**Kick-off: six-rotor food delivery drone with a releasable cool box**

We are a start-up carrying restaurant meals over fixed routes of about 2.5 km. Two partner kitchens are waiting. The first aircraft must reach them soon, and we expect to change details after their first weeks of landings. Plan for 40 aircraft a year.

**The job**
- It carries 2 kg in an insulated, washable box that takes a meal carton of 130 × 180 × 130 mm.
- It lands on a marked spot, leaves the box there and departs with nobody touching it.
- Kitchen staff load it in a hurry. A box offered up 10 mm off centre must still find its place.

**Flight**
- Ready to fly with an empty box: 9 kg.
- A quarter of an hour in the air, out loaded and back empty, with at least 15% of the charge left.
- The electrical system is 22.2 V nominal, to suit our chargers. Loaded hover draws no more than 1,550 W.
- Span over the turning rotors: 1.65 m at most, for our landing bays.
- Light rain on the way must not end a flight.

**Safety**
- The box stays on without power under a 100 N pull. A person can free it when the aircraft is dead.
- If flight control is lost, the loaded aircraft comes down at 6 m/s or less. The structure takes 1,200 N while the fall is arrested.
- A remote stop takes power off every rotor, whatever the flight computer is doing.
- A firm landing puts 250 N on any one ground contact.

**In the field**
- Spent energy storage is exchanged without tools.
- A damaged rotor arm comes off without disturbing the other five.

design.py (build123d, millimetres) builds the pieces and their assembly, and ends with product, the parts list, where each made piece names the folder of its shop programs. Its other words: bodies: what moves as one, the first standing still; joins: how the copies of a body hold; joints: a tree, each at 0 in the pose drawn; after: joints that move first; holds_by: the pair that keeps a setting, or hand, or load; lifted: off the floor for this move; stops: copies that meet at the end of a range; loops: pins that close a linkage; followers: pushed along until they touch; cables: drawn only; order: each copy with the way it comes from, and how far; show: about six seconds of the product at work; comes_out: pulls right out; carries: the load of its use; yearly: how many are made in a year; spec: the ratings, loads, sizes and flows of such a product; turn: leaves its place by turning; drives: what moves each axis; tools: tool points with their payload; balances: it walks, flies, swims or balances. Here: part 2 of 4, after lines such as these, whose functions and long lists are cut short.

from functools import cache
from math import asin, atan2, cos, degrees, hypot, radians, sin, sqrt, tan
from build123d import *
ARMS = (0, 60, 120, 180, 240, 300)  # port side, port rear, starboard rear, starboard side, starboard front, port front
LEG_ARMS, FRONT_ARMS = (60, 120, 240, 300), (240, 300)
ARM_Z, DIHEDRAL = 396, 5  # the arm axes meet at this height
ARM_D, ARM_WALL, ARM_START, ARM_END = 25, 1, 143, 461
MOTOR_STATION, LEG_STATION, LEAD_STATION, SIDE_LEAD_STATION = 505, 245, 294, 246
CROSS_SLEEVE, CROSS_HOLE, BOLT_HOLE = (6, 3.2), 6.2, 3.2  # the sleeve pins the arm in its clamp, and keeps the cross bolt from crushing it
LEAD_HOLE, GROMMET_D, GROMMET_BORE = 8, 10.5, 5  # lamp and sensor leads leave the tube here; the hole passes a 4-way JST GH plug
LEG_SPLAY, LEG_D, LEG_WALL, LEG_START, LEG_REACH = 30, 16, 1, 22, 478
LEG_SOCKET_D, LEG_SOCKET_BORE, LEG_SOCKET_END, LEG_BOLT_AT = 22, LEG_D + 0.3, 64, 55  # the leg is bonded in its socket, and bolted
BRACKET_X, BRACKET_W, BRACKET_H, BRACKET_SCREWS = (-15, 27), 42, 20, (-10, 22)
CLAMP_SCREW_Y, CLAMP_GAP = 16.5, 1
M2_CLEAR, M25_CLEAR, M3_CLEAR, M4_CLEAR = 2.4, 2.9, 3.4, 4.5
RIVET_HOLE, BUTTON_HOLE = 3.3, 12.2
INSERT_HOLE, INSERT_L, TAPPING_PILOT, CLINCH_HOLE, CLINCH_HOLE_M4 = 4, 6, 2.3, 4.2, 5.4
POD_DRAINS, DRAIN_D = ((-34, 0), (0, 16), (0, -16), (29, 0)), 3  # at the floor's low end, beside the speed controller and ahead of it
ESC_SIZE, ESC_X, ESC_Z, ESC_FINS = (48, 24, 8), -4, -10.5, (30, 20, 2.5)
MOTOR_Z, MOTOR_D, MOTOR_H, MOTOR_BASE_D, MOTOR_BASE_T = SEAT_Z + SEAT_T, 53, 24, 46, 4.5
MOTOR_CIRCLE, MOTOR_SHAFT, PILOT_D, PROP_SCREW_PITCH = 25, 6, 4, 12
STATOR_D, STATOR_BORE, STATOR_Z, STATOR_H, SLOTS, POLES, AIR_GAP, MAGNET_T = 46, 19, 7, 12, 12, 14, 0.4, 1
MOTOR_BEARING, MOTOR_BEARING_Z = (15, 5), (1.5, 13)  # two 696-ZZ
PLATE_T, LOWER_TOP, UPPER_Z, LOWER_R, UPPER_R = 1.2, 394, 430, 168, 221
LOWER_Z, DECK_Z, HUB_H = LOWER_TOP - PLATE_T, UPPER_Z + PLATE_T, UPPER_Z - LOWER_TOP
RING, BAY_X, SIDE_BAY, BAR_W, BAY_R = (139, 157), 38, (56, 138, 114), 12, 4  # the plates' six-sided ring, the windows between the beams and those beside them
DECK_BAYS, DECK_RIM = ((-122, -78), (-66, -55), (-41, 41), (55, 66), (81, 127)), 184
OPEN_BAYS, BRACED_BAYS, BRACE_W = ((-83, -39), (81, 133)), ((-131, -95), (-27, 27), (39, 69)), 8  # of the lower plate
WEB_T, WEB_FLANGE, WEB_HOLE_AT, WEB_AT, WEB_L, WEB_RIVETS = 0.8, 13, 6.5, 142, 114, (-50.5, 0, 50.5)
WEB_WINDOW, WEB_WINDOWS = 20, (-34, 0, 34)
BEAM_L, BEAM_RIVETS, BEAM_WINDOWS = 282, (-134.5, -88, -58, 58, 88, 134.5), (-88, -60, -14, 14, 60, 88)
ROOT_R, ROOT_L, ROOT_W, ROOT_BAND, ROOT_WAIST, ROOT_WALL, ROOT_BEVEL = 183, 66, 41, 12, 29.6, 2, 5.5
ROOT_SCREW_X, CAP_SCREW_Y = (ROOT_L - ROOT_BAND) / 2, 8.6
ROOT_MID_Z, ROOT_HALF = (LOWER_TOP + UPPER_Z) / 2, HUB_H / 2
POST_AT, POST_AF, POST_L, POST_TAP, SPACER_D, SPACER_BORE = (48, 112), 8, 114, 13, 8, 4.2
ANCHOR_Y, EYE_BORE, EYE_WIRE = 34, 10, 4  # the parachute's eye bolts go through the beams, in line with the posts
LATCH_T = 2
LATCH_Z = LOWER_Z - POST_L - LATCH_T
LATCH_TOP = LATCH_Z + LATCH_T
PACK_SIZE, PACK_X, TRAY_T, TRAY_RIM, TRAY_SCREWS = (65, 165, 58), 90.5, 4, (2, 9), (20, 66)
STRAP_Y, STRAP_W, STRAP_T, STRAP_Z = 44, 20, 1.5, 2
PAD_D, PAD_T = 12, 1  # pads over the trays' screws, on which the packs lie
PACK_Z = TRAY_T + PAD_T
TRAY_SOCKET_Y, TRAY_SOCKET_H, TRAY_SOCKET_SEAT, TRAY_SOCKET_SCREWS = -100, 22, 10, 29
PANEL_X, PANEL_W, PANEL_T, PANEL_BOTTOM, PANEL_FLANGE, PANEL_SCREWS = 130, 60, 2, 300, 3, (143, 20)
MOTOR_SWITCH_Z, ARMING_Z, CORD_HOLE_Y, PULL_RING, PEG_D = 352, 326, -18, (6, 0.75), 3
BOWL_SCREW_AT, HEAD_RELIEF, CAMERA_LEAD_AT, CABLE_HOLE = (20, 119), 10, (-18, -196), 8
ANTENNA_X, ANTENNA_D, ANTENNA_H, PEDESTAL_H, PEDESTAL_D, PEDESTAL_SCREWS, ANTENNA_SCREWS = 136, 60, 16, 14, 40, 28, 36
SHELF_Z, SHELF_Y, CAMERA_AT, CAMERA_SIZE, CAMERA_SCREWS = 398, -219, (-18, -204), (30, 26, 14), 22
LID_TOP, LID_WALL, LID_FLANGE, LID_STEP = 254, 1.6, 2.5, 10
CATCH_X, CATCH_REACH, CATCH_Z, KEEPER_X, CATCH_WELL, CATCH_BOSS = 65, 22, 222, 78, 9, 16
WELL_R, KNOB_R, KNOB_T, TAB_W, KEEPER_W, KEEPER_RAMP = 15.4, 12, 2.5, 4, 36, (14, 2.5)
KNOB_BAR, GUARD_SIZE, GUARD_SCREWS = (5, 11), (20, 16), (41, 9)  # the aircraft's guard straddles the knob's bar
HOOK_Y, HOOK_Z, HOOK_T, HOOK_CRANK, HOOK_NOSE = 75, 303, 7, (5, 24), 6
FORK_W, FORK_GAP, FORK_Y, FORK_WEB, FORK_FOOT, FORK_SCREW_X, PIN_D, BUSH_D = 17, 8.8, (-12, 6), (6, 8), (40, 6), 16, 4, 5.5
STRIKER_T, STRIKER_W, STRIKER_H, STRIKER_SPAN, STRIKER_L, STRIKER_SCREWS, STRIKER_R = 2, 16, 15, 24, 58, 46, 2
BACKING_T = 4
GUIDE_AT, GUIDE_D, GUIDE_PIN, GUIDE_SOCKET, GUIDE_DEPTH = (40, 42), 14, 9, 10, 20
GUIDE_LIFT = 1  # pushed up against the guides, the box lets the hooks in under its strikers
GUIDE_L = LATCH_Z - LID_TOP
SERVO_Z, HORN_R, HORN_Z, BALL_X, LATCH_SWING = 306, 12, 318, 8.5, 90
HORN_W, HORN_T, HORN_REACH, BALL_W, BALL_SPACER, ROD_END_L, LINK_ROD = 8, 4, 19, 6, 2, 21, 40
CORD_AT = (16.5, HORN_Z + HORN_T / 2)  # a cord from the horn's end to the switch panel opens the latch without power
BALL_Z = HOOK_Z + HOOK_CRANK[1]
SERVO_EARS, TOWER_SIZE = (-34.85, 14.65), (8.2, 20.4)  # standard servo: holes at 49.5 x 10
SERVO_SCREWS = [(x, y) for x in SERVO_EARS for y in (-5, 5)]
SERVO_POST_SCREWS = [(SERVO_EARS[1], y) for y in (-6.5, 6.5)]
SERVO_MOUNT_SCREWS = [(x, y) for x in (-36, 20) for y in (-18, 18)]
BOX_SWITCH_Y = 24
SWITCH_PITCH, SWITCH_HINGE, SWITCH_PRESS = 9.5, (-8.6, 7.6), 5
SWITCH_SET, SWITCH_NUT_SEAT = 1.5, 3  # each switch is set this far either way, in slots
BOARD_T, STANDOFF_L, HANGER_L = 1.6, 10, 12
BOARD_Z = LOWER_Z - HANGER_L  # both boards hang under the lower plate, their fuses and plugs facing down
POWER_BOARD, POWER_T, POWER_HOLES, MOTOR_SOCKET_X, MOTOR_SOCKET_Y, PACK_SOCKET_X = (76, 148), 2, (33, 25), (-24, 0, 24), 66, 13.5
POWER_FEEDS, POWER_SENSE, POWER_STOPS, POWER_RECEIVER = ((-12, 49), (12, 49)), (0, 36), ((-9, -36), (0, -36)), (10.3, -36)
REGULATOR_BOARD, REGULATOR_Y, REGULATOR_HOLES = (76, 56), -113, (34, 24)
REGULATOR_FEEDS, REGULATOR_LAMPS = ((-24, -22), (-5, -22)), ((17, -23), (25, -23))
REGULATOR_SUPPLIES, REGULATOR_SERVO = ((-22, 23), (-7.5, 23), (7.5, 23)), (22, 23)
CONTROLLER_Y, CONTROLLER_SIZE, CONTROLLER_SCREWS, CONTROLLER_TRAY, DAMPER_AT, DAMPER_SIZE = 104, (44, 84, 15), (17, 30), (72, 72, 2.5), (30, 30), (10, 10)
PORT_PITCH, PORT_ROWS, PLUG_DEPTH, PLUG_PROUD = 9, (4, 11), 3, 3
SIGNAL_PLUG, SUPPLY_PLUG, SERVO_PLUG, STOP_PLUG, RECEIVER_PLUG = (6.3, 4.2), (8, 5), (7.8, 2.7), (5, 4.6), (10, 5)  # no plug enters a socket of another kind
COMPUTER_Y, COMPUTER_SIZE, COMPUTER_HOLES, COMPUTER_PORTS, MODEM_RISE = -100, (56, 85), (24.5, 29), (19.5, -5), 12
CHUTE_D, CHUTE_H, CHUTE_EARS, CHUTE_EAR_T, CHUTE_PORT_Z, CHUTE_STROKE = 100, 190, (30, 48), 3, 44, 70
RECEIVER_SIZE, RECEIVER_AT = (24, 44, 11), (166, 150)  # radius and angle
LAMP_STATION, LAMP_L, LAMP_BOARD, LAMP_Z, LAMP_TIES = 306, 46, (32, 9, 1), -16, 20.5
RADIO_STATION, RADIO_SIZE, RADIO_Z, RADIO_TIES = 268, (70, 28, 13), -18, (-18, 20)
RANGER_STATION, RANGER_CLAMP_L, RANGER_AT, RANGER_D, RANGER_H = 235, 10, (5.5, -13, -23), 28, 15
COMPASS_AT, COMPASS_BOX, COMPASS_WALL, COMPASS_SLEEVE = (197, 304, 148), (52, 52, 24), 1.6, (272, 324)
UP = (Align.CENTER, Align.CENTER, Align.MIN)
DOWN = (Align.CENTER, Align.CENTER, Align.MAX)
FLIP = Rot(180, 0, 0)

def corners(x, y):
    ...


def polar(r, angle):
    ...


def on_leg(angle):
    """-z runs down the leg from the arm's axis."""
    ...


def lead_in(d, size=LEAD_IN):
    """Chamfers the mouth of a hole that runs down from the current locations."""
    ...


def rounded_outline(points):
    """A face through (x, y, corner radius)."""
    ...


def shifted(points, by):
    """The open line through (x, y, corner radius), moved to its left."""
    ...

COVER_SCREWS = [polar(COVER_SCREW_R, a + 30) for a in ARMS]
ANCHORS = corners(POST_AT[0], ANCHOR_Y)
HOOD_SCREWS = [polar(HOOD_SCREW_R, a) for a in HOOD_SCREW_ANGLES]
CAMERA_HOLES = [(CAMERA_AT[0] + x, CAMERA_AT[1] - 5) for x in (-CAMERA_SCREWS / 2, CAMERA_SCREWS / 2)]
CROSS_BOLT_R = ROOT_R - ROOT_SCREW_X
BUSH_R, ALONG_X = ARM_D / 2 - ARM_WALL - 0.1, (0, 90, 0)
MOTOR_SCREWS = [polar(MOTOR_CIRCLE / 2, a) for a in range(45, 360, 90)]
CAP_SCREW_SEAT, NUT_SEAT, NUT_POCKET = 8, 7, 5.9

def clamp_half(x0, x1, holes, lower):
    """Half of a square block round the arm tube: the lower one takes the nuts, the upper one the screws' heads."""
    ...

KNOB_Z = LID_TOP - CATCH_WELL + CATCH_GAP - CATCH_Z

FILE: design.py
def make_striker():
    half, rise = STRIKER_SPAN / 2 + STRIKER_T, STRIKER_H
    line = [(-STRIKER_L / 2, STRIKER_T, 0), (-half, STRIKER_T, STRIKER_R), (-half, rise, STRIKER_R + STRIKER_T),
            (half, rise, STRIKER_R + STRIKER_T), (half, STRIKER_T, STRIKER_R), (STRIKER_L / 2, STRIKER_T, 0)]
    with BuildPart() as striker:
        extrude(Plane.XZ * rounded_outline(line + shifted(line, -STRIKER_T)[::-1]), STRIKER_W / 2, both=True)
        with GridLocations(STRIKER_SCREWS, 0, 2, 1):
            Hole(M4_CLEAR / 2)
    return striker.part


def make_backing_plate():
    with BuildPart() as plate:
        with BuildSketch():
            RectangleRounded(STRIKER_L, STRIKER_W, 4)
            with GridLocations(STRIKER_SCREWS, 0, 2, 1):
                Circle(2, mode=Mode.SUBTRACT)  # M4
        extrude(amount=BACKING_T)
    return plate.part


# ---------------------------------------------------------------- centre frame

ROOT_RISE = ROOT_SCREW_X * tan(radians(DIHEDRAL))
ROOT_FACES = (round(-ROOT_RISE - 0.75, 1), round(ROOT_RISE - 0.75, 1))  # split faces of the low and the high band
ROOT_TAP, ROOT_DRILL, CAP_TAP, CAP_DRILL = 8.5, 11, 5.6, 7.5


def root_outline():
    x, band, y = ROOT_L / 2, ROOT_L / 2 - ROOT_BAND, ROOT_W / 2
    quarter = [(x, y, 1), (band, y, 1), (band, ROOT_WAIST / 2, 4.5)]
    half = quarter + [(-u, v, r) for u, v, r in quarter[::-1]]
    return rounded_outline(half + [(-u, -v, r) for u, v, r in half])


def root_window():
    return rounded_outline([(x, y, 4.5) for x, y in corners(ROOT_L / 2 - ROOT_BAND, ROOT_WAIST / 2 - ROOT_WALL)])


def root_half():
    """Two bands joined by two walls, about the clamp's centre; the bore rises toward +x."""
    with BuildPart() as half:
        extrude(Pos(0, 0, -ROOT_HALF) * (root_outline() - root_window()), ROOT_HALF + ROOT_FACES[1])
        with Locations((-ROOT_BAND, 0, ROOT_FACES[0])):
            Box(ROOT_L, ROOT_W, 10, align=UP, mode=Mode.SUBTRACT)
        Cylinder(ARM_D / 2, 2 * ROOT_L, rotation=(0, 90 - DIHEDRAL, 0), mode=Mode.SUBTRACT)
    return half.part


def make_root_saddle():
    with BuildPart() as saddle:
        add(root_half())
        with BuildSketch(Plane.YZ):  # bevels that clear the bowl's socket
            with Locations((ROOT_W / 2, -ROOT_HALF), (-ROOT_W / 2, -ROOT_HALF)):
                RegularPolygon(ROOT_BEVEL, 4)
        extrude(amount=ROOT_L, mode=Mode.SUBTRACT)
        with Locations((-ROOT_SCREW_X, 0)):
            Hole(CROSS_HOLE / 2)
            with GridLocations(0, 2 * CLAMP_SCREW_Y, 1, 2):
                Hole(1.5)  # M3
        with Locations(*[(ROOT_SCREW_X, y, ROOT_FACES[1]) for y in (-CLAMP_SCREW_Y, CLAMP_SCREW_Y)]):
            Cylinder(1.5, ROOT_TAP, align=DOWN, mode=Mode.SUBTRACT)  # M3
            Cylinder(1.25, ROOT_DRILL, align=DOWN, mode=Mode.SUBTRACT)
    return saddle.part


def make_root_cap():
    with BuildPart() as cap:
        add(root_half())
        with Locations((ROOT_SCREW_X, 0)):
            Hole(CROSS_HOLE / 2)
        with Locations(*corners(ROOT_SCREW_X, CLAMP_SCREW_Y)):
            Hole(M3_CLEAR / 2)
        with Locations(*[(ROOT_SCREW_X, y, -ROOT_HALF) for y in (-CAP_SCREW_Y, CAP_SCREW_Y)]):  # its own screws keep it on the deck while an arm is changed
            Cylinder(1.5, CAP_TAP, align=UP, mode=Mode.SUBTRACT)  # M3
            Cylinder(1.25, CAP_DRILL, align=UP, mode=Mode.SUBTRACT)
    return cap.part


def round_hub(*points, turn=0):
    """The points (radius, across) at each of the six arms, or turned from them."""
    return [tuple(Vector(point).rotate(Axis.Z, a + turn))[:2] for a in ARMS for point in points]


def shift(points, y):
    return [(u, v + y) for u, v in points]


CROSS_BOLTS = round_hub((CROSS_BOLT_R, 0))
INNER_SCREWS = round_hub((CROSS_BOLT_R, -CLAMP_SCREW_Y), (CROSS_BOLT_R, CLAMP_SCREW_Y))
OUTER_SCREWS = round_hub((ROOT_R + ROOT_SCREW_X, -CLAMP_SCREW_Y), (ROOT_R + ROOT_SCREW_X, CLAMP_SCREW_Y))
CAP_SCREWS = round_hub((CROSS_BOLT_R, -CAP_SCREW_Y), (CROSS_BOLT_R, CAP_SCREW_Y))
POSTS = corners(*POST_AT)
RIVETS = round_hub(*[(WEB_AT + WEB_HOLE_AT, y) for y in WEB_RIVETS], turn=30) + [(x, y) for x in (POST_AT[0], -POST_AT[0]) for y in BEAM_RIVETS]
TRAY_HOLES = [(side * PACK_X + x, y) for side in (1, -1) for x, y in corners(*TRAY_SCREWS)]
PANEL_HOLES = [(PANEL_SCREWS[0], side * PANEL_SCREWS[1]) for side in (-1, 1)]
POWER_POSTS, REGULATOR_POSTS = corners(*POWER_HOLES[::-1]), shift(corners(*REGULATOR_HOLES), REGULATOR_Y)
DAMPERS = shift(corners(*DAMPER_AT), CONTROLLER_Y)
COMPUTER_POSTS = shift(corners(*COMPUTER_HOLES), COMPUTER_Y)
UPPER_HOLES = {M25_CLEAR: COMPUTER_POSTS, RIVET_HOLE: RIVETS, M3_CLEAR: INNER_SCREWS + OUTER_SCREWS + CAP_SCREWS + DAMPERS, M4_CLEAR: POSTS + ANCHORS,
               CLINCH_HOLE: HOOD_SCREWS + TRAY_HOLES, CLINCH_HOLE_M4: COVER_SCREWS + corners(*CHUTE_EARS), CROSS_HOLE: CROSS_BOLTS}
LOWER_HOLES = {RIVET_HOLE: RIVETS, M3_CLEAR: INNER_SCREWS + POWER_POSTS + REGULATOR_POSTS, M4_CLEAR: POSTS + ANCHORS, CLINCH_HOLE: CROSS_BOLTS + PANEL_HOLES}
CONTROLLER_TRAY_HOLES = {M3_CLEAR: corners(*DAMPER_AT) + corners(*CONTROLLER_SCREWS)}


def plate(outline, holes, thickness):
    with BuildPart() as cut:
        extrude(outline, thickness)
        for d, points in holes.items():
            with Locations(*points):
                Hole(d / 2)
    return cut.part


def hub_windows(bays):
    """Inside the ring: one window beside each beam, and the bays (from y, to y) between the beams."""
    inner, outer, reach = SIDE_BAY
    with BuildSketch(mode=Mode.PRIVATE) as windows:
        with GridLocations(inner + outer, 0, 2, 1):
            Rectangle(outer - inner, 2 * reach)
        RegularPolygon(RING[0], len(ARMS), major_radius=False, mode=Mode.INTERSECT)
        for start, end in bays:
            with Locations((0, (start + end) / 2)):
                Rectangle(2 * BAY_X, end - start)
    return windows.sketch


def make_upper_plate():
    with BuildSketch() as windows:
        Circle(DECK_RIM)
        RegularPolygon(RING[1], len(ARMS), major_radius=False, mode=Mode.SUBTRACT)
        with PolarLocations(RING[1], len(ARMS)):  # over the clamps
            Rectangle(2 * ROOT_L, ROOT_W + 7, mode=Mode.SUBTRACT)
        with PolarLocations(RING[1], len(ARMS), 30):  # spokes to the cover's nuts
            Rectangle(2 * ROOT_L, BAR_W, mode=Mode.SUBTRACT)
        add(hub_windows(DECK_BAYS))
        with GridLocations(2 * PACK_X, 2 * TRAY_SCREWS[1], 2, 2):  # bars under the batteries
            Rectangle(PACK_SIZE[0] + 10, BAR_W, mode=Mode.SUBTRACT)
        fillet(vertices(), BAY_R)
    with BuildSketch() as outline:
        Circle(UPPER_R)
        add(windows.sketch, mode=Mode.SUBTRACT)
    return plate(outline.sketch, UPPER_HOLES, PLATE_T)


def make_lower_plate():
    with BuildSketch() as windows:
        add(hub_windows(OPEN_BAYS + BRACED_BAYS))
        for start, end in BRACED_BAYS:
            with Locations((0, (start + end) / 2)):
                Rectangle(hypot(2 * BAY_X, end - start), BRACE_W, rotation=degrees(atan2(end - start, 2 * BAY_X)), mode=Mode.SUBTRACT)
        fillet(vertices(), BAY_R)
    with BuildSketch() as outline:
        RegularPolygon(RING[1], len(ARMS), major_radius=False)
        Circle(LOWER_R, mode=Mode.INTERSECT)
        add(windows.sketch, mode=Mode.SUBTRACT)
    return plate(outline.sketch, LOWER_HOLES, PLATE_T)


WEB_HOLES = {RIVET_HOLE: WEB_RIVETS}
BEAM_HOLES = {RIVET_HOLE: BEAM_RIVETS, M4_CLEAR: (-POST_AT[1], -ANCHOR_Y, ANCHOR_Y, POST_AT[1])}


def channel(length, holes, windows):
    """Stands between the plates, along y: its back lies on x = 0, and its flanges point to +x."""
    line = [(WEB_FLANGE, -HUB_H / 2, 0), (0, -HUB_H / 2, 2 * WEB_T), (0, HUB_H / 2, 2 * WEB_T), (WEB_FLANGE, HUB_H / 2, 0)]
    with BuildPart() as bent:
        extrude(Plane.XZ * rounded_outline(line + shifted(line, -WEB_T)[::-1]), length / 2, both=True)
        for d, stations in holes.items():
            with Locations(*[(WEB_HOLE_AT, y) for y in stations]):
                Hole(d / 2)
        with Locations(*[(0, y) for y in windows]):
            Cylinder(WEB_WINDOW / 2, 4 * WEB_T, rotation=ALONG_X, mode=Mode.SUBTRACT)
    return bent.part


def make_hub_web():
    return channel(WEB_L, WEB_HOLES, WEB_WINDOWS)


def make_hub_beam():
    """Leads the parachute's pull from its eye bolts to the posts, the batteries and the ring."""
    return channel(BEAM_L, BEAM_HOLES, BEAM_WINDOWS)


XT60, XT90 = (15.5, 8.2, 7.2), (20.8, 10, 10.9)  # width, height, pin pitch
TRAY_SOCKET_HOLES = [(side * TRAY_SOCKET_SCREWS / 2, TRAY_SOCKET_Y) for side in (-1, 1)]


def make_battery_tray():
    """About the pack's centre. The straps are threaded through its slots, and the pack's socket stands at its end."""
    (width, length, _), (fence, height) = PACK_SIZE, TRAY_RIM
    with BuildPart() as tray:
        with BuildSketch():
            RectangleRounded(width + 8, length + 2 * fence + 0.6, 5)
            with Locations((0, TRAY_SOCKET_Y + 6)):
                RectangleRounded(TRAY_SOCKET_SCREWS + 8, 28, 4)
            RectangleRounded(width - 8, 2 * STRAP_Y - STRAP_W - 6, 5, mode=Mode.SUBTRACT)
            with GridLocations(0, 2 * TRAY_SCREWS[1] + 4, 1, 2):
                RectangleRounded(2 * TRAY_SCREWS[0] - 12, 22, 4, mode=Mode.SUBTRACT)
            with GridLocations(0, 2 * STRAP_Y, 1, 2):
                RectangleRounded(width - 16, STRAP_W - 8, 4, mode=Mode.SUBTRACT)
            with GridLocations(width + STRAP_T + 0.5, 2 * STRAP_Y, 2, 2):
                Rectangle(STRAP_T + 0.5, STRAP_W + 1, mode=Mode.SUBTRACT)
            with Locations((0, TRAY_SOCKET_Y)):
                Rectangle(XT90[0] + 0.8, XT90[1] + 0.8, mode=Mode.SUBTRACT)
        extrude(amount=TRAY_T)
        with BuildSketch(Plane.XY.offset(TRAY_T)):  # fences round the pack's corners
            RectangleRounded(width + 2 * fence + 0.6, length + 2 * fence + 0.6, 5)
            RectangleRounded(width + 0.6, length + 0.6, 3, mode=Mode.SUBTRACT)
            Rectangle(2 * width, 2 * TRAY_SCREWS[1], mode=Mode.SUBTRACT)
            Rectangle(2 * TRAY_SCREWS[0], 2 * length, mode=Mode.SUBTRACT)
        extrude(amount=height - TRAY_T)
        with GridLocations(0, 2 * STRAP_Y, 1, 2):
            Box(width, STRAP_W + 1, STRAP_Z, align=UP, mode=Mode.SUBTRACT)
        with Locations(*[(x, y, TRAY_T) for x, y in corners(*TRAY_SCREWS)]):
            CounterBoreHole(M3_CLEAR / 2, 3.2, TRAY_T / 2)
        with Locations(*[(x - PACK_X, y) for x, y in RIVETS]):  # clear of the rivets' heads
            Cylinder(4, TRAY_T / 2, align=UP, mode=Mode.SUBTRACT)
        with Locations(*TRAY_SOCKET_HOLES):
            Cylinder(3.5, TRAY_SOCKET_SEAT, align=UP)
            Hole(TAPPING_PILOT / 2)
    return tray.part


RING_AT = Pos(PANEL_X + 4, CORD_HOLE_Y, CORD_AT[1] - 5)  # where the release cord is tied to its ring


def make_switch_panel():
    """Hangs under the lower plate, behind the bowl's window."""
    back, end, under = PANEL_X - PANEL_T, PANEL_SCREWS[0] + 5, LOWER_Z - PANEL_FLANGE
    with BuildPart() as panel:
        with BuildSketch(Plane.XZ):
            Polygon((back, PANEL_BOTTOM), (PANEL_X, PANEL_BOTTOM), (end, under), (end, LOWER_Z), (back, LOWER_Z), align=None)
        extrude(amount=PANEL_W / 2, both=True)
        with Locations((PANEL_X, 0, under)):  # leaves a flange and two cheeks
            Box(2 * (end - back), PANEL_W - 2 * PANEL_T, POST_L, align=(Align.MIN, Align.CENTER, Align.MAX), mode=Mode.SUBTRACT)
        with Locations(*[(x, y, LOWER_Z) for x, y in PANEL_HOLES]):
            Hole(M3_CLEAR / 2, PANEL_FLANGE)
        with BuildSketch(Plane.YZ.offset(back)):
            with Locations((0, MOTOR_SWITCH_Z), (0, ARMING_Z)):
                Circle(BUTTON_HOLE / 2)
            with Locations((CORD_HOLE_Y, CORD_AT[1])):
                Circle(1.5)
        extrude(amount=PANEL_T, mode=Mode.SUBTRACT)
        with Locations(RING_AT * Pos(1, 0, -2 * PULL_RING[1] - PEG_D / 2)):  # peg on which the ring is parked
            Cylinder(PEG_D / 2, 6, rotation=ALONG_X, align=DOWN)
            Cylinder(PEG_D, 1.5, rotation=ALONG_X, align=UP)
    return panel.part


def make_controller_tray():
    with BuildSketch() as outline:
        RectangleRounded(*CONTROLLER_TRAY[:2], 6)
        RectangleRounded(24, 44, 8, mode=Mode.SUBTRACT)
        with GridLocations(CONTROLLER_TRAY[0] + 12, 0, 2, 1):  # the leads drop past its waist
            RectangleRounded(CONTROLLER_TRAY[0] + 12 - CONTROLLER_SIZE[0], 46, 4, mode=Mode.SUBTRACT)
    return plate(outline.sketch, CONTROLLER_TRAY_HOLES, CONTROLLER_TRAY[2])


POST_DRILL = POST_TAP + 2.5


def make_post():
    with BuildPart() as post:
        with BuildSketch():
            RegularPolygon(POST_AF / 2, 6, major_radius=False)
        extrude(amount=POST_L)
        with Locations(Pos(0, 0, POST_L), FLIP):
            Cylinder(2, POST_TAP, align=DOWN, mode=Mode.SUBTRACT)  # M4
            Cylinder(1.65, POST_DRILL, align=DOWN, mode=Mode.SUBTRACT)
            lead_in(4)
    return post.part


def make_sleeve(outside, bore, length):
    with BuildPart() as sleeve:
        Cylinder(outside / 2, length, align=UP)
        Hole(bore / 2)
    return sleeve.part


SPACER_L, CROSS_SLEEVE_L = HUB_H - 2 * WEB_T, DECK_Z + 0.1 - LOWER_TOP


def make_plate_spacer():
    return make_sleeve(SPACER_D, SPACER_BORE, SPACER_L)


def make_cross_sleeve():
    return make_sleeve(*CROSS_SLEEVE, CROSS_SLEEVE_L)


# ---------------------------------------------------------------- box latch

FORK_HOLES = corners(FORK_SCREW_X, HOOK_Y + sum(FORK_Y) / 2)
GUARD_HOLES = [(GUARD_SCREWS[0], side * GUARD_SCREWS[1]) for side in (-1, 1)]
LATCH_HOLES = {M3_CLEAR: FORK_HOLES + corners(*GUIDE_AT) + SERVO_MOUNT_SCREWS + SERVO_POST_SCREWS + GUARD_HOLES, CLINCH_HOLE: corners(*BOWL_SCREW_AT), M4_CLEAR: POSTS}


def make_latch_plate():
    x, y = POST_AT
    quarter = [(48, 55, 20), (x + 8, y - 14, 20), (x + 8, y + 3, 6), (22, y + 14, 20)]
    half = quarter + [(-u, v, r) for u, v, r in quarter[::-1]]
    with BuildSketch() as outline:
        add(rounded_outline(half + [(-u, -v, r) for u, v, r in half]))
        with GridLocations(0, 2 * HOOK_Y + 22, 1, 2):
            RectangleRounded(10, 36, 2, mode=Mode.SUBTRACT)
        with Locations((0, BOX_SWITCH_Y + 1)):
            RectangleRounded(26, 21, 3, mode=Mode.SUBTRACT)
        with Locations((-8, -4)):
            RectangleRounded(36, 22, 6, mode=Mode.SUBTRACT)
        with Locations((0, -43)):
            SlotOverall(48, 18, mode=Mode.SUBTRACT)
    return plate(outline.sketch, LATCH_HOLES, LATCH_T)


FORK_H = HOOK_Z - LATCH_TOP + 6


def fork_outline():
    half = [(FORK_FOOT[0] / 2, 0, 0), (FORK_FOOT[0] / 2, FORK_FOOT[1], 1), (FORK_W / 2, FORK_FOOT[1], 3.5), (FORK_W / 2, FORK_H, 1),
            (FORK_GAP / 2, FORK_H, 0), (FORK_GAP / 2, FORK_WEB[1], 3.5)]
    return rounded_outline(half + [(-x, z, r) for x, z, r in half[::-1]])


def make_hook_fork():
    with BuildPart() as fork:
        extrude(Plane.XZ.offset(-FORK_Y[1]) * fork_outline(), FORK_Y[1] - FORK_Y[0])
        with Locations((0, FORK_Y[0] + FORK_WEB[0], 0)):
            Box(FORK_GAP, 20, FORK_H, align=(Align.CENTER, Align.MIN, Align.MIN), mode=Mode.SUBTRACT)
        with Locations(Pos(0, 0, HOOK_Z - LATCH_TOP) * Rot(0, 90, 0)):
            Cylinder(PIN_D / 2, FORK_W, mode=Mode.SUBTRACT)
            with Locations((0, 0, FORK_W / 2)):
                lead_in(PIN_D)
        with Locations(*[(x, sum(FORK_Y) / 2) for x in (-FORK_SCREW_X, FORK_SCREW_X)]):
            Hole(1.5)  # M3
    return fork.part


def hook_outline():
    """About the pivot: x outward, y up. The seat lies under the pivot, so that the load does not open it."""
    seat = LID_TOP + STRIKER_H - STRIKER_T - HOOK_Z
    x, y = HOOK_CRANK
    return rounded_outline([(-HOOK_NOSE, seat - 1, 0.5), (-HOOK_NOSE, seat - 3.5, 1), (1, seat - 7, 4), (11, seat - 7, 6), (11, -12, 20), (7, 6, 20), (x + 5, y + 4.5, 4),
                            (x - 4.5, y + 4.5, 4), (-8, -4, 8), (3.5, -15, 8), (3.5, seat, 2.2), (-HOOK_NOSE + 3, seat, 3)])


def make_hook():
    with BuildPart() as hook:
        extrude(hook_outline(), HOOK_T / 2, both=True)
        Hole(BUSH_D / 2)
        with Locations(Pos(0, 0, HOOK_T / 2), FLIP * Pos(0, 0, HOOK_T / 2)):
            lead_in(BUSH_D)
        with Locations(HOOK_CRANK):
            Hole(1.5)  # M3
    return hook.part


PIN_SHANK, PIN_LEAD = PIN_D - 0.03, 0.4
PIN_HEAD, PIN_GROOVE, PIN_L = (7, 1.5), (3.2, FORK_W + 0.25, 0.65), FORK_W + 2.5  # groove for a DIN 6799 clip of 3.2


def make_hook_pin():
    r, (groove, at, width) = PIN_SHANK / 2, PIN_GROOVE
    with BuildPart() as pin:
        with BuildSketch(Plane.XZ):
            Polygon((0, -PIN_HEAD[1]), (PIN_HEAD[0] / 2, -PIN_HEAD[1]), (PIN_HEAD[0] / 2, 0), (r, 0), (r, at), (groove / 2, at), (groove / 2, at + width),
                    (r, at + width), (r, PIN_L - PIN_LEAD), (r - PIN_LEAD, PIN_L), (0, PIN_L), align=None)
        revolve()
    return pin.part


GUIDE_TIP, GUIDE_TAP, GUIDE_DRILL = (3, 4), 9.5, 11.5


def make_guide_pin():
    tip = GUIDE_L + GUIDE_DEPTH
    with BuildPart() as pin:
        with BuildSketch(Plane.XZ):
            Polygon((0, 0), (GUIDE_D / 2, 0), (GUIDE_D / 2, GUIDE_L), (GUIDE_PIN / 2, GUIDE_L), (GUIDE_PIN / 2, tip - GUIDE_TIP[1]), (GUIDE_TIP[0] / 2, tip), (0, tip), align=None)
        revolve()
        Cylinder(1.5, GUIDE_TAP, align=UP, mode=Mode.SUBTRACT)  # M3
        Cylinder(1.25, GUIDE_DRILL, align=UP, mode=Mode.SUBTRACT)
    return pin.part


def make_catch_guard():
    """Straddles the bar of the lid's knob: in flight the catch cannot turn, and a box whose catch is not shut cannot be latched."""
    (length, width), slot, lead = GUARD_SIZE, KNOB_BAR[0] / 2 + 0.7, 2.5
    tip, roof = CATCH_Z + KNOB_Z + KNOB_T + GUIDE_LIFT + 0.6, CATCH_Z + KNOB_Z + KNOB_BAR[1] + GUIDE_LIFT + 1
    near, far, root = CATCH_X - length / 2, CATCH_X + length / 2, GUARD_SCREWS[0] - 4
    with BuildPart() as guard:
        with BuildSketch(Plane.XZ):
            Polygon((root, LATCH_Z), (root, LATCH_Z - 9), (near, roof), (near, tip), (far, tip), (far, roof + 4), (near, LATCH_Z), align=None)
        extrude(amount=width / 2, both=True)
        with BuildSketch(Plane.YZ.offset(near)):
            Polygon((-slot - lead, tip), (slot + lead, tip), (slot, tip + lead), (slot, roof), (-slot, roof), (-slot, tip + lead), align=None)
        extrude(amount=length, mode=Mode.SUBTRACT)
        with Locations(*[(x, y, LATCH_Z) for x, y in GUARD_HOLES]):
            Cylinder(4, INSERT_L + 3, align=DOWN)
            Cylinder(INSERT_HOLE / 2, INSERT_L, align=DOWN, mode=Mode.SUBTRACT)
            Hole(M3_CLEAR / 2)
    return guard.part


LEVER_L, LEVER_T, SWITCH_T = 16, 0.3, 6.4
LEVER_TOP = SWITCH_HINGE[1] + LEVER_L * sin(radians(SWITCH_PRESS)) + LEVER_T / 2
SWITCHES = (Pos(HORN_W / 2 + LEVER_TOP, -21, HORN_Z + (HORN_T - SWITCH_T) / 2) * Rot(0, 0, 90),  # pressed by the horn: latch shut
            Pos(0, BOX_SWITCH_Y, LID_TOP + LEVER_TOP) * Rot(-90, 0, 0))  # pressed by the lid: box on board
SWITCH_HOLES = [switch * Pos(x, 0, 0) for switch in SWITCHES for x in (-SWITCH_PITCH / 2, SWITCH_PITCH / 2)]


def make_servo_mount():
    shelf = SWITCHES[0].position
    with BuildPart() as mount:
        with BuildSketch(Plane.XY.offset(LATCH_TOP)):
            with Locations((-8, 0)):
                RectangleRounded(66, 2 * BOX_SWITCH_Y, 6)
            with Locations((-5.8, 0)):  # for the servo and its post
                Rectangle(49.8, 21, mode=Mode.SUBTRACT)
        extrude(amount=2)
        with Locations((SERVO_EARS[0], 0, LATCH_TOP)):  # tower under the servo's far ear
            Box(TOWER_SIZE[0], 21, SERVO_Z - LATCH_TOP, align=UP)
            with Locations((0, 0, 2)):
                Box(TOWER_SIZE[0], 12, 12, align=UP, mode=Mode.SUBTRACT)
        with Locations(*[(x, y, SERVO_Z) for x, y in SERVO_SCREWS[:2]]):
            Cylinder(INSERT_HOLE / 2, INSERT_L, align=DOWN, mode=Mode.SUBTRACT)
            Cylinder(M3_CLEAR / 2, INSERT_L + 2, align=DOWN, mode=Mode.SUBTRACT)
        with BuildSketch(Plane.XZ.offset(-10.5)):  # hard stop for the horn, just past dead centre, on a trestle between two screws
            (left, _), *_, (right, _) = SERVO_MOUNT_SCREWS
            stop, top, foot = -HORN_W / 2, HORN_Z + HORN_T, LATCH_TOP + INSERT_L + 3
            Polygon((left, LATCH_TOP), (right, LATCH_TOP), (right, foot), (stop, HORN_Z - 3), (stop, top), (stop - 8, top), (left, foot), align=None)
            Polygon((left + 8, LATCH_TOP + 5), (right - 8, LATCH_TOP + 5), (stop - 4, HORN_Z - 10), align=None, mode=Mode.SUBTRACT)
        extrude(amount=-5)
        with Locations((shelf.X, shelf.Y, LATCH_TOP)):
            Box(10, 17, shelf.Z - LATCH_TOP, align=UP)
            with Locations((0, 0, 2)):
                Box(10, 10, shelf.Z - LATCH_TOP - 12, align=UP, mode=Mode.SUBTRACT)
        with Locations(*[(x, y, LATCH_TOP) for x, y in SERVO_MOUNT_SCREWS]):
            Cylinder(4, INSERT_L + 3, align=UP)
            Cylinder(INSERT_HOLE / 2, INSERT_L, align=UP, mode=Mode.SUBTRACT)
            Cylinder(M3_CLEAR / 2, INSERT_L + 3, align=UP, mode=Mode.SUBTRACT)
        with Locations((0, BOX_SWITCH_Y, LATCH_TOP + 2)):
            Box(17, 7, LATCH_TOP + 2 - LID_TOP - 4.5, align=(Align.CENTER, Align.MAX, Align.MAX))
        with BuildSketch(*[Plane(hole) for hole in SWITCH_HOLES]):
            SlotCenterToCenter(2 * SWITCH_SET, M2_CLEAR, rotation=90)
        extrude(amount=-7, mode=Mode.SUBTRACT)
        with Locations(*[hole * Pos(0, 0, -SWITCH_NUT_SEAT) for hole in SWITCH_HOLES]):
            Box(4.4, 12, 2, align=DOWN, mode=Mode.SUBTRACT)  # channels in which the nuts slide and cannot turn
    return mount.part


def make_servo_post():
    """Carries the servo's ear at its lead's end. It is a piece of its own, so that the servo goes in with its lead on."""
    with BuildPart() as post:
        with Locations((SERVO_EARS[1], 0, LATCH_TOP)):
            Box(*TOWER_SIZE, SERVO_Z - LATCH_TOP, align=UP)
            Box(TOWER_SIZE[0], 6, 13, align=UP, mode=Mode.SUBTRACT)
        with Locations(*[Pos(x, y, SERVO_Z) for x, y in SERVO_SCREWS[2:]], *[Pos(x, y, LATCH_TOP) * FLIP for x, y in SERVO_POST_SCREWS]):
            Cylinder(INSERT_HOLE / 2, INSERT_L, align=DOWN, mode=Mode.SUBTRACT)
            Cylinder(M3_CLEAR / 2, INSERT_L + 2, align=DOWN, mode=Mode.SUBTRACT)
    return post.part


HORN_BALL, HOOK_BALL = Vector(0, HORN_R, BALL_Z), Vector(BALL_X, HOOK_Y + HOOK_CRANK[0], BALL_Z)
LINK_L = (HOOK_BALL - HORN_BALL).length
LINK = Pos(HORN_BALL) * Rot(0, 0, -degrees(asin(BALL_X / LINK_L))) * Rot(-90, 0, 0)  # z runs from the horn's ball to the hook's
HOOK = Pos(0, HOOK_Y, HOOK_Z) * Plane.YZ.location
HOOK_BALL_SEAT = HOOK * Pos(*HOOK_CRANK, HOOK_T / 2)
HORN_BALL_SEAT = Pos(0, HORN_R, HORN_Z + HORN_T)
ENDS = (Rot(0, 0, 0), Rot(0, 0, 180))  # the rear and the front half of the latch


# ---------------------------------------------------------------- fittings on arms and leg

def tube_saddle(length, width, bottom, top, lead_x):
    with BuildPart() as saddle:
        with BuildSketch(Plane.XY.offset(bottom)):
            RectangleRounded(length, width, 2)
        extrude(amount=top - bottom)
        Cylinder(ARM_D / 2, length, rotation=(0, 90, 0), mode=Mode.SUBTRACT)
        with Locations((lead_x, 0)):
            Hole(LEAD_HOLE / 2)
            Cylinder(GROMMET_D / 2 + 0.3, ARM_D / 2 + 1.3, align=DOWN, mode=Mode.SUBTRACT)
    return saddle.part


LAMP_W, LAMP_TOP, RADIO_TOP = LAMP_BOARD[1] + 4, -10, -8


def make_lamp_holder():
    return tube_saddle(LAMP_L, LAMP_W, LAMP_Z, LAMP_TOP, LEAD_STATION - LAMP_STATION)


def make_lamp_lens():
    length, width, thickness = LAMP_BOARD
    with BuildPart() as lens:
        with BuildSketch():
            RectangleRounded(length + 4, LAMP_W, 2.5)
        extrude(amount=thickness + 3.4)
        chamfer(lens.edges().group_by(Axis.Z)[-1], 1)
        with BuildSketch():
            RectangleRounded(length + 0.6, width + 0.6, 1)
        extrude(amount=thickness + 2.2, mode=Mode.SUBTRACT)
        with Locations((1.2 - length / 2, 0)):
            Hole(1)  # drain at its low end
    return lens.part


def make_radio_cradle():
    with BuildPart() as cradle:
        add(tube_saddle(*RADIO_SIZE[:2], RADIO_Z, RADIO_TOP, SIDE_LEAD_STATION - RADIO_STATION))
        with Locations((1, 0)):
            Box(28, 18, 2 * -RADIO_Z, mode=Mode.SUBTRACT)
    return cradle.part


RANGER_CLAMP_HOLES = [(0, -CLAMP_SCREW_Y), (0, CLAMP_SCREW_Y)]
RANGER_SCREWS, RANGER_LEAD = [(9, -5), (9, 5)], (SIDE_LEAD_STATION - RANGER_STATION, -1.7)

def make_ranger_bracket():
    x, y, z = RANGER_AT
    with BuildPart() as bracket:
        add(clamp_half(-RANGER_CLAMP_L / 2, RANGER_CLAMP_L / 2, RANGER_CLAMP_HOLES, True))
        with BuildSketch(Plane.XY.offset(z)):
            with Locations((x, y)):
                Circle(RANGER_D / 2)
                with Locations(*RANGER_SCREWS):
                    Circle(M3_CLEAR / 2, mode=Mode.SUBTRACT)
            with Locations(RANGER_LEAD):
                Circle(LEAD_HOLE / 2, mode=Mode.SUBTRACT)
            with Locations(RANGER_CLAMP_HOLES[0]):
                RegularPolygon(NUT_POCKET / 2, 6, major_radius=False, mode=Mode.SUBTRACT)
            split(bisect_by=Plane.YZ.offset(-RANGER_CLAMP_L / 2))
        extrude(amount=-z - BRACKET_H)
    return bracket.part


def make_ranger_cap():
    return clamp_half(-RANGER_CLAMP_L / 2, RANGER_CLAMP_L / 2, RANGER_CLAMP_HOLES, False)


COMPASS_LEG = Pos(COMPASS_AT).inverse() * on_leg(LEG_ARMS[0])
COMPASS_PINCH = Pos(LEG_D / 2 + 4.5, 0, 6 - COMPASS_SLEEVE[1]) * Rot(90, 0, 0)
COMPASS_LID_T, COMPASS_LID_SCREWS, COMPASS_LEAD = 2, corners(21, 21), (12, 10)


def make_compass_housing():
    width, length, height = COMPASS_BOX
    top, bottom = COMPASS_SLEEVE
    with BuildPart() as housing:
        with BuildSketch(Plane.XY.offset(COMPASS_LID_T)):
            RectangleRounded(width, length, 4)
        extrude(amount=height - COMPASS_LID_T)
        fillet(housing.edges().group_by(Axis.Z)[-1], 1.5)
        with BuildSketch():
            RectangleRounded(width - 2 * COMPASS_WALL, length - 2 * COMPASS_WALL, 2.4)
            with Locations(*COMPASS_LID_SCREWS):
                Rectangle(7, 7, mode=Mode.SUBTRACT)
        extrude(amount=height - COMPASS_WALL, mode=Mode.SUBTRACT)
        with Locations(*COMPASS_LID_SCREWS):
            Cylinder(0.85, 11, align=UP, mode=Mode.SUBTRACT)
        with Locations(COMPASS_LEAD):
            Hole(LEAD_HOLE / 2)
        with Locations(COMPASS_LEG * Pos(0, 0, -top)):
            Cylinder(LEG_SOCKET_D / 2, bottom - top, align=DOWN)
            lead_in(LEG_D, 0.8)
        with Locations(COMPASS_LEG * COMPASS_PINCH):
            Box(10, 10, 8)
            Cylinder(M3_CLEAR / 2, 20, mode=Mode.SUBTRACT)
            with Locations(Pos(0, 0, 4), FLIP * Pos(0, 0, 4)):
                Cylinder(3.5, 10, align=UP, mode=Mode.SUBTRACT)
        with Locations(COMPASS_LEG * Pos(0, 0, 20 - top)):
            Cylinder(LEG_D / 2, 100, align=DOWN, mode=Mode.SUBTRACT)
            Box(20, 1.5, 100, align=(Align.MIN, Align.CENTER, Align.MAX), mode=Mode.SUBTRACT)  # pinch slit
    return housing.part


def make_compass_lid():
    with BuildSketch() as outline:
        RectangleRounded(*COMPASS_BOX[:2], 4)
    return plate(outline.sketch, {M2_CLEAR: COMPASS_LID_SCREWS, DRAIN_D: [(-20, 0), (20, 0)]}, COMPASS_LID_T)  # drains


# ---------------------------------------------------------------- boards

def board(size, corner, holes, thickness):
    with BuildSketch() as outline:
        RectangleRounded(*size, corner)
    return plate(outline.sketch, holes, thickness)


XT60_HOLE, XT90_HOLE, FEED_HOLE, FEED_PINS = 2.7, 3.8, 1.7, (1.98, 0.55)  # the feeds' sockets are JST VH


def feed_pins(sockets):
    return [(x + side * FEED_PINS[0], y + FEED_PINS[1]) for x, y in sockets for side in (1, -1)]


def make_power_board():
    motor_pins = [pin for x in MOTOR_SOCKET_X for pin in corners(x + XT60[2] / 2, MOTOR_SOCKET_Y)]
    return board(POWER_BOARD, 3, {3.2: corners(*POWER_HOLES), XT60_HOLE: motor_pins, XT90_HOLE: corners(PACK_SOCKET_X, XT90[2] / 2), FEED_HOLE: feed_pins(POWER_FEEDS)}, POWER_T)


def make_regulator_board():
    return board(REGULATOR_BOARD, 3, {3.2: corners(*REGULATOR_HOLES), FEED_HOLE: feed_pins(REGULATOR_FEEDS)}, BOARD_T)


def make_lamp_board():
    return board(LAMP_BOARD[:2], 1, {}, LAMP_BOARD[2])


POWER, REGULATOR = Pos(0, 0, BOARD_Z) * Rot(0, 0, 90) * FLIP, Pos(0, REGULATOR_Y, BOARD_Z) * Rot(0, 180, 0)
MOTOR_SOCKETS = [POWER * end * Pos(x, MOTOR_SOCKET_Y, POWER_T) for end in ENDS for x in MOTOR_SOCKET_X]  # for the arms at 300, 0, 60, 120, 180 and 240 degrees
PACK_SOCKETS = [POWER * end * Pos(PACK_SOCKET_X, 0, POWER_T) * Rot(0, 0, -90) for end in ENDS]
HEADERS = {"feed": [POWER * Pos(x, y, POWER_T) for x, y in POWER_FEEDS] + [REGULATOR * Pos(x, y, BOARD_T) for x, y in REGULATOR_FEEDS],
           "sense": [POWER * Pos(*POWER_SENSE, POWER_T)], "stop": [POWER * Pos(x, y, POWER_T) for x, y in POWER_STOPS],
           "receiver": [POWER * Pos(*POWER_RECEIVER, POWER_T)],
           "supply": [REGULATOR * Pos(x, y, BOARD_T) for x, y in REGULATOR_SUPPLIES], "servo": [REGULATOR * Pos(*REGULATOR_SERVO, BOARD_T)],
           "lamp": [REGULATOR * Pos(x, y, BOARD_T) for x, y in REGULATOR_LAMPS]}


# ---------------------------------------------------------------- bought units

def make_motor_base():
    outside, width = MOTOR_BEARING
    with BuildPart() as base:
        with BuildSketch():
            Circle(MOTOR_BASE_D / 2)
            with PolarLocations(MOTOR_BASE_D / 2, 4):
                Circle(8, mode=Mode.SUBTRACT)
            with Locations(*MOTOR_SCREWS):
                Circle(1.5, mode=Mode.SUBTRACT)  # M3
        extrude(amount=MOTOR_BASE_T)
        Cylinder(STATOR_BORE / 2, MOTOR_BEARING_Z[1] + width, align=UP)
        Hole(outside / 2 - 1.2)
        Cylinder(outside / 2, MOTOR_BEARING_Z[0] + width, align=UP, mode=Mode.SUBTRACT)
        with Locations((0, 0, MOTOR_BEARING_Z[1])):
            Cylinder(outside / 2, width, align=UP, mode=Mode.SUBTRACT)
    return base.part


@cache
def make_motor_stator():
    with BuildPart() as stator:
        with BuildSketch(Plane.XY.offset(STATOR_Z)):
            Circle(STATOR_D / 2)
            Circle(STATOR_D / 2 - 1.3, mode=Mode.SUBTRACT)
            with PolarLocations(STATOR_D / 2, SLOTS, 180 / SLOTS):
                Rectangle(5, 2, mode=Mode.SUBTRACT)
            with PolarLocations(17, SLOTS):
                Rectangle(10.5, 3)
            Circle(12.2)
            Circle(STATOR_BORE / 2, mode=Mode.SUBTRACT)
        extrude(amount=STATOR_H)
    return stator.part


COIL_Z = STATOR_Z - 1.8


def make_motor_windings():
    with BuildPart() as coil:
        with BuildSketch(Plane.YZ.offset(13)):
            with Locations((0, STATOR_Z + STATOR_H / 2)):
                RectangleRounded(6.4, STATOR_H + 3.6, 1.7)
                Rectangle(3, STATOR_H, mode=Mode.SUBTRACT)
        extrude(amount=8)
    with BuildPart() as windings:
        with Locations((0, 0, COIL_Z - 0.4)):  # the links between the coils
            Cylinder(20, 1.2, align=UP)
            Cylinder(17, 1.2, align=UP, mode=Mode.SUBTRACT)
        with PolarLocations(0, SLOTS):
            add(coil.part)
    return windings.part


def make_motor_bearing():
    outside, width = MOTOR_BEARING
    with BuildPart() as bearing:
        add(make_sleeve(outside, MOTOR_SHAFT + 0.04, width))
        with BuildSketch(Plane.XY, Plane.XY.offset(width - 0.3)):  # the shields lie below the rings
            Circle(outside / 2 - 1.2)
            Circle(MOTOR_SHAFT / 2 + 1.2, mode=Mode.SUBTRACT)
        extrude(amount=0.3, mode=Mode.SUBTRACT)
    return bearing.part


MAGNET_R = STATOR_D / 2 + AIR_GAP + MAGNET_T


def make_motor_magnets():
    with BuildPart() as magnets:
        with BuildSketch(Plane.XY.offset(STATOR_Z)):
            Circle(MAGNET_R)
            Circle(MAGNET_R - MAGNET_T, mode=Mode.SUBTRACT)
            with PolarLocations(MAGNET_R - MAGNET_T, POLES):
                Rectangle(2 * MAGNET_T - 0.6, 2, mode=Mode.SUBTRACT)
        extrude(amount=STATOR_H)
    return magnets.part


BELL_TAP = 5.5


def make_motor_bell():
    r, shaft, low, high = MOTOR_D / 2, MOTOR_SHAFT / 2, MOTOR_BEARING_Z[0], MOTOR_BEARING_Z[1] + MOTOR_BEARING[1]
    with BuildPart() as bell:
        with BuildSketch(Plane.XZ):
            Polygon((0, 0.5), (4.1, 0.5), (4.1, low), (shaft, low), (shaft, high), (4.1, high), (4.1, high + 0.5), (9, high + 0.5), (9, MOTOR_H - 2.5), (MAGNET_R, MOTOR_H - 2.5),
                    (MAGNET_R, MOTOR_BASE_T + 0.5), (r, MOTOR_BASE_T + 0.5), (r, MOTOR_H - 2.5), (r - 1.5, MOTOR_H - 1), (11, MOTOR_H - 1), (11, MOTOR_H),
                    (PILOT_D / 2, MOTOR_H), (PILOT_D / 2, MOTOR_H + 4.5), (PILOT_D / 2 - 0.5, MOTOR_H + 5), (0, MOTOR_H + 5), align=None)
        revolve()
        with BuildSketch(Plane.XY.offset(MOTOR_H - 3)):  # air windows
            with PolarLocations(18, 6, 30):
                RectangleRounded(9, 11, 3)
        extrude(amount=3, mode=Mode.SUBTRACT)
        with Locations(*[(x, 0, MOTOR_H) for x in (-PROP_SCREW_PITCH / 2, PROP_SCREW_PITCH / 2)]):
            Cylinder(1.5, BELL_TAP, align=DOWN, mode=Mode.SUBTRACT)  # M3
    return bell.part


def make_speed_controller():
    with BuildPart() as esc:
        Box(*ESC_SIZE, align=UP)
        with GridLocations(0, ESC_FINS[1] / 6.5, 1, 7):
            Box(ESC_FINS[0], 1.2, ESC_FINS[2], align=DOWN)
    return esc.part


def case(size, corner, taps=(), d=3, depth=5):
    """A plain rounded case standing on z = 0, with tapped holes in its floor."""
    with BuildPart() as unit:
        with BuildSketch():
            RectangleRounded(*size[:2], corner)
        extrude(amount=size[2])
        if taps:
            with Locations(*taps):
                Cylinder(d / 2, depth, align=UP, mode=Mode.SUBTRACT)
    return unit.part


def make_battery():
    with BuildPart() as pack:
        Box(*PACK_SIZE, align=UP)
        fillet(pack.edges(), 3)
    return pack.part


def make_pad():
    with BuildPart() as pad:
        Cylinder(PAD_D / 2, PAD_T, align=UP)
    return pad.part


def make_battery_strap():
    width, height = PACK_SIZE[0], PACK_SIZE[2] + PACK_Z - STRAP_Z
    loop = [(-width / 2, 0, 0), (width / 2, 0, 0), (width / 2, height, 3), (-width / 2, height, 3)]
    with BuildPart() as strap:
        with BuildSketch(Plane.XZ):
            add(rounded_outline(loop))
            offset(amount=STRAP_T)
            add(rounded_outline(loop), mode=Mode.SUBTRACT)
        extrude(amount=STRAP_W / 2, both=True)
    return strap.part


def port(angle, reach, across, z):
    """The mouth of a socket in an upright face; z points out of it."""
    return Rot(0, 0, angle) * Pos(reach, across, z) * Plane.YZ.location


def port_pockets(ports):
    """The hollows of sockets, each given as (mouth, plug)."""
    return [mouth * Box(*plug, PLUG_DEPTH, align=DOWN, mode=Mode.PRIVATE) for mouth, plug in ports]


def side_port(side, row, k):
    """Of the flight controller, counted from its front."""
    return port(90 - 90 * side, CONTROLLER_SIZE[0] / 2, side * (k - 2) * PORT_PITCH, PORT_ROWS[row])


CONTROLLER_PORTS = {
    **{name: (side_port(side, 1, k), SIGNAL_PLUG) for side, row in ((1, (300, "radio", 0, "compass", 60)), (-1, (240, "rangefinder", 180, 120, "receiver"))) for k, name in enumerate(row)},
    **{name: (side_port(1, 0, k), plug) for k, (name, plug) in enumerate((("sense", SIGNAL_PLUG), ("5 V A", SUPPLY_PLUG), ("5 V B", SUPPLY_PLUG), ("servo", SERVO_PLUG), ("button", SIGNAL_PLUG)))},
    **{name: (side_port(-1, 0, k), plug) for k, (name, plug) in enumerate((("computer", SIGNAL_PLUG), ("6 V", SERVO_PLUG), ("box switch", SIGNAL_PLUG), ("latch switch", SIGNAL_PLUG)))},
    **{f"antenna {k}": (port(90, CONTROLLER_SIZE[1] / 2, y, PORT_ROWS[1]), SIGNAL_PLUG) for k, y in enumerate((-10, 10), 1)},
    "parachute": (Pos(0, 6 - CONTROLLER_SIZE[1] / 2, CONTROLLER_SIZE[2]), SIGNAL_PLUG)}  # a number stands for the speed controller on that arm


def make_flight_controller():
    with BuildPart() as controller:
        add(case(CONTROLLER_SIZE, 4, corners(*CONTROLLER_SCREWS)))
        with Locations((0, 0, CONTROLLER_SIZE[2])):
            add(case((38, 38, 16), 4))  # inertial sensors, barometer and processor
        add(port_pockets(CONTROLLER_PORTS.values()), mode=Mode.SUBTRACT)
    return controller.part


RECEIVER_PORTS = [(port(angle, RECEIVER_SIZE[1] / 2, 0, RECEIVER_SIZE[2] / 2), plug) for angle, plug in ((270, SIGNAL_PLUG), (90, RECEIVER_PLUG))]


def make_receiver():
    with BuildPart() as receiver:
        add(case(RECEIVER_SIZE, 2))
        add(port_pockets(RECEIVER_PORTS), mode=Mode.SUBTRACT)
    return receiver.part


COMPUTER_END = COMPUTER_HOLES[1] + 3.5 - COMPUTER_SIZE[1]


def make_computer():
    with BuildPart() as computer:
        with BuildSketch():
            with Locations((0, COMPUTER_END + COMPUTER_SIZE[1] / 2)):
                RectangleRounded(*COMPUTER_SIZE, 3)
            with Locations(*corners(*COMPUTER_HOLES)):
                Circle(1.35, mode=Mode.SUBTRACT)
        extrude(amount=BOARD_T)
        with Locations((0, COMPUTER_END, BOARD_T)):  # sockets
            with GridLocations(18, 0, 3, 1):
                Box(14, 17, 14, align=(Align.CENTER, Align.MIN, Align.MIN))
        with Locations(*[(-COMPUTER_SIZE[0] / 2, y, BOARD_T) for y in COMPUTER_PORTS]):  # supply and serial sockets
            Box(7, 9, 3.2, align=(Align.MIN, Align.CENTER, Align.MIN))
        with Locations((0, 3, BOARD_T)):  # processor under its heat sink
            Box(20, 20, 3, align=UP)
            with GridLocations(4.7, 0, 5, 1):
                Box(1.2, 20, 9, align=UP)
        with Locations((COMPUTER_HOLES[0], 0, BOARD_T)):  # header that carries the modem's lines
            Box(5, 50, MODEM_RISE, align=UP)
    return computer.part


def make_modem():
    with BuildPart() as modem:
        add(board((COMPUTER_SIZE[0], 2 * COMPUTER_HOLES[1] + 7), 3, {2.7: corners(*COMPUTER_HOLES)}, BOARD_T))
        with Locations((0, 0, BOARD_T)):
            Box(30, 30, 3, align=UP)
            with Locations((0, 24)):
                Box(36, 8, 4, align=UP)  # aerial
    return modem.part


def make_antenna():
    with BuildPart() as antenna:
        Cylinder(ANTENNA_D / 2, ANTENNA_H, align=UP)
        fillet(antenna.edges().group_by(Axis.Z)[-1], 9)
        with GridLocations(ANTENNA_SCREWS, 0, 2, 1):
            Cylinder(1.5, 6, align=UP, mode=Mode.SUBTRACT)
    return antenna.part


CAMERA_TAPS = [(x - CAMERA_AT[0], CAMERA_AT[1] - y) for x, y in CAMERA_HOLES]
CAMERA_PORTS = [(Pos(CAMERA_LEAD_AT[0] - CAMERA_AT[0], CAMERA_AT[1] - CAMERA_LEAD_AT[1]) * FLIP, SIGNAL_PLUG)]


def make_camera():
    with BuildPart() as camera:
        add(case(CAMERA_SIZE, 3, CAMERA_TAPS, depth=6.5))
        add(port_pockets(CAMERA_PORTS), mode=Mode.SUBTRACT)
        with Locations((0, 0, CAMERA_SIZE[2])):
            Cylinder(7, 9, align=UP)
            with Locations((0, 0, 8)):
                Cylinder(5.5, 1, align=UP, mode=Mode.SUBTRACT)
    return camera.part


def make_rangefinder():
    with BuildPart() as ranger:
        Cylinder(RANGER_D / 2, RANGER_H, align=UP)
        fillet(ranger.edges().group_by(Axis.Z)[-1], 2)
        with Locations(*RANGER_SCREWS):
            Cylinder(1.5, 6, align=UP, mode=Mode.SUBTRACT)
        with Locations((0, 5.5, RANGER_H), (0, -5.5, RANGER_H)):  # lenses
            Cylinder(4.5, 1, align=DOWN, mode=Mode.SUBTRACT)
    return ranger.part


def make_radio():
    length, _, height = RADIO_SIZE
    with BuildPart() as radio:
        Box(*RADIO_SIZE, align=DOWN)
        with Locations(*[Pos(length / 2, y, -height / 2) * Rot(0, 90, 0) for y in (-7, 7)]):
            Cylinder(3.5, 11, align=UP)
        with Locations(Pos(length / 2, 7, -height / 2) * Rot(0, 90, 0)):  # two whip aerials, at right angles
            Cylinder(2, 52, align=UP)
        with Locations((length / 2 + 7, -7, -height / 2)):
            Cylinder(2, 36, align=DOWN)
    return radio.part


def make_tie(radius, half, top, bottom, width, tail):
    """Drawn round a tube along x and what hangs under it, half wide from top down to bottom."""
    touch = polar(radius, degrees(atan2(top, half)) + 90 - degrees(asin(radius / hypot(top, half))))
    side = [touch, (half, top)] + [(half, bottom)] * (bottom < top)
    with BuildSketch() as bundle:
        Circle(radius)
        add(rounded_outline([(x, y, 0) for x, y in side + [(-x, y) for x, y in side[::-1]]]))
    with BuildPart() as tie:
        with BuildSketch(Plane.YZ):
            add(bundle.sketch)
            offset(amount=1)
            with Locations((-radius - 2.2, 0)):
                Rectangle(4, 5)
                Rectangle(1, tail, align=(Align.CENTER, Align.MIN))
            add(bundle.sketch, mode=Mode.SUBTRACT)
        extrude(amount=width / 2, both=True)
    return tie.part


CHUTE_FLOOR, CHUTE_PISTON_Z, CHUTE_CAP, CHUTE_BORE = 16, 38, 10, CHUTE_D - 4
CHUTE_PLAY = 1.2  # room for the nylon piston and pack to swell, hot and damp
CHUTE_PISTON_D = CHUTE_BORE - CHUTE_PLAY
CHUTE_PORTS = [(port(angle, CHUTE_D / 2 + 4, 0, CHUTE_PORT_Z), plug) for angle, plug in ((90, SIGNAL_PLUG), (255, STOP_PLUG))]


def make_chute_launcher():
    with BuildPart() as launcher:
        with BuildSketch():  # ears, screwed down from above
            for x, y in corners(*CHUTE_EARS)[:2]:
                SlotCenterPoint((0, 0), (x, y), 11)
            with Locations(*corners(*CHUTE_EARS)):
                Circle(M4_CLEAR / 2, mode=Mode.SUBTRACT)
        extrude(amount=CHUTE_EAR_T)
        Cylinder(CHUTE_D / 2, CHUTE_H - CHUTE_CAP, align=UP)
        with Locations(*[mouth for mouth, _ in CHUTE_PORTS]):
            Box(10, 8, 5, align=DOWN)
        add(port_pockets(CHUTE_PORTS), mode=Mode.SUBTRACT)
        with Locations((0, 0, CHUTE_FLOOR)):
            Cylinder(CHUTE_BORE / 2, CHUTE_H, align=UP, mode=Mode.SUBTRACT)
            Cylinder(14, CHUTE_PISTON_Z - CHUTE_FLOOR, align=UP)  # spring housing and release
    return launcher.part


def make_chute_piston():
    with BuildPart() as piston:
        with Locations((0, 0, CHUTE_PISTON_Z + 2)):
            Cylinder(CHUTE_PISTON_D / 2, 18, align=DOWN)
        with Locations((0, 0, CHUTE_PISTON_Z)):
            Cylinder(CHUTE_PISTON_D / 2 - 2, 18, align=DOWN, mode=Mode.SUBTRACT)
    return piston.part


def make_chute_pack():
    with BuildPart() as pack:
        with Locations((0, 0, CHUTE_PISTON_Z + 2)):
            Cylinder(CHUTE_PISTON_D / 2, CHUTE_H - CHUTE_PISTON_Z - 4, align=UP)
        with Locations((0, 0, CHUTE_H)):
            Cylinder(CHUTE_D / 2 + 1, CHUTE_CAP, align=DOWN)
        fillet(pack.edges().group_by(Axis.Z)[-1], 6)
    return pack.part


def make_servo_case():
    with BuildPart() as servo:
        with Locations((-10.1, 0, -26.7)):
            add(case((40.4, 20, 36.7), 1))
        with BuildSketch():
            with Locations((-10.1, 0)):
                RectangleRounded(54.5, 20, 1.6)
            with Locations(*SERVO_SCREWS):
                Circle(2.2, mode=Mode.SUBTRACT)
        extrude(amount=2.5)
        with Locations((0, 0, 10)):
            Cylinder(6.5, 1.6, align=UP)
            with Locations((-9, 0)):
                Cylinder(5, 1.2, align=UP)
        Cylinder(3, 12, align=UP, mode=Mode.SUBTRACT)
    return servo.part


def make_servo_horn():
    """The output shaft with its splined aluminium horn and centre screw."""
    with BuildPart() as horn:
        with BuildSketch():
            SlotOverall(2 * HORN_REACH, HORN_W, rotation=90)
            Circle(6)
            with GridLocations(0, 2 * HORN_R, 1, 2):
                Circle(1.5, mode=Mode.SUBTRACT)  # M3
            with Locations((0, CORD_AT[0])):
                Circle(0.8, mode=Mode.SUBTRACT)
        extrude(amount=HORN_T)
        Cylinder(2.95, HORN_Z - SERVO_Z, align=DOWN)
        Cylinder(2.7, HORN_T + 1.5, align=UP)
    return horn.part


def make_rod_end():
    with BuildPart() as end:
        Cylinder(6, 4.5, rotation=(90, 0, 0))
        with Locations((0, 0, 5)):
            Cylinder(3.25, ROD_END_L - 5, align=UP)
        with BuildSketch(Plane.XY.offset(ROD_END_L - 3)):
            RegularPolygon(3.5, 6, major_radius=False)
        extrude(amount=3)
        with Locations((0, 0, ROD_END_L)):
            Cylinder(1.5, 10, align=DOWN, mode=Mode.SUBTRACT)  # M3
        Sphere(4, mode=Mode.SUBTRACT)
    return end.part


def make_rod_end_ball():
    with BuildPart() as ball:
        Sphere(3.97)
        Box(8, 8, BALL_W, mode=Mode.INTERSECT)
        Hole(1.52)
    return ball.part


SWITCH_TERMINALS, SWITCH_FOOT = (-8, 0.8, 8), -9.3


def make_switch_case():
    with BuildPart() as switch:
        with Locations((0, 2.2)):
            Box(19.8, 10.2, SWITCH_T, align=UP)
        with GridLocations(SWITCH_PITCH, 0, 2, 1):
            Hole(1.175)
        with Locations((*SWITCH_HINGE, SWITCH_T / 2)):
            Cylinder(0.65, 3.8, mode=Mode.SUBTRACT)
        with Locations(*[(x, SWITCH_FOOT, SWITCH_T / 2) for x in SWITCH_TERMINALS]):
            Box(0.5, 6.4, 3.2, align=(Align.CENTER, Align.MIN, Align.CENTER))
    return switch.part
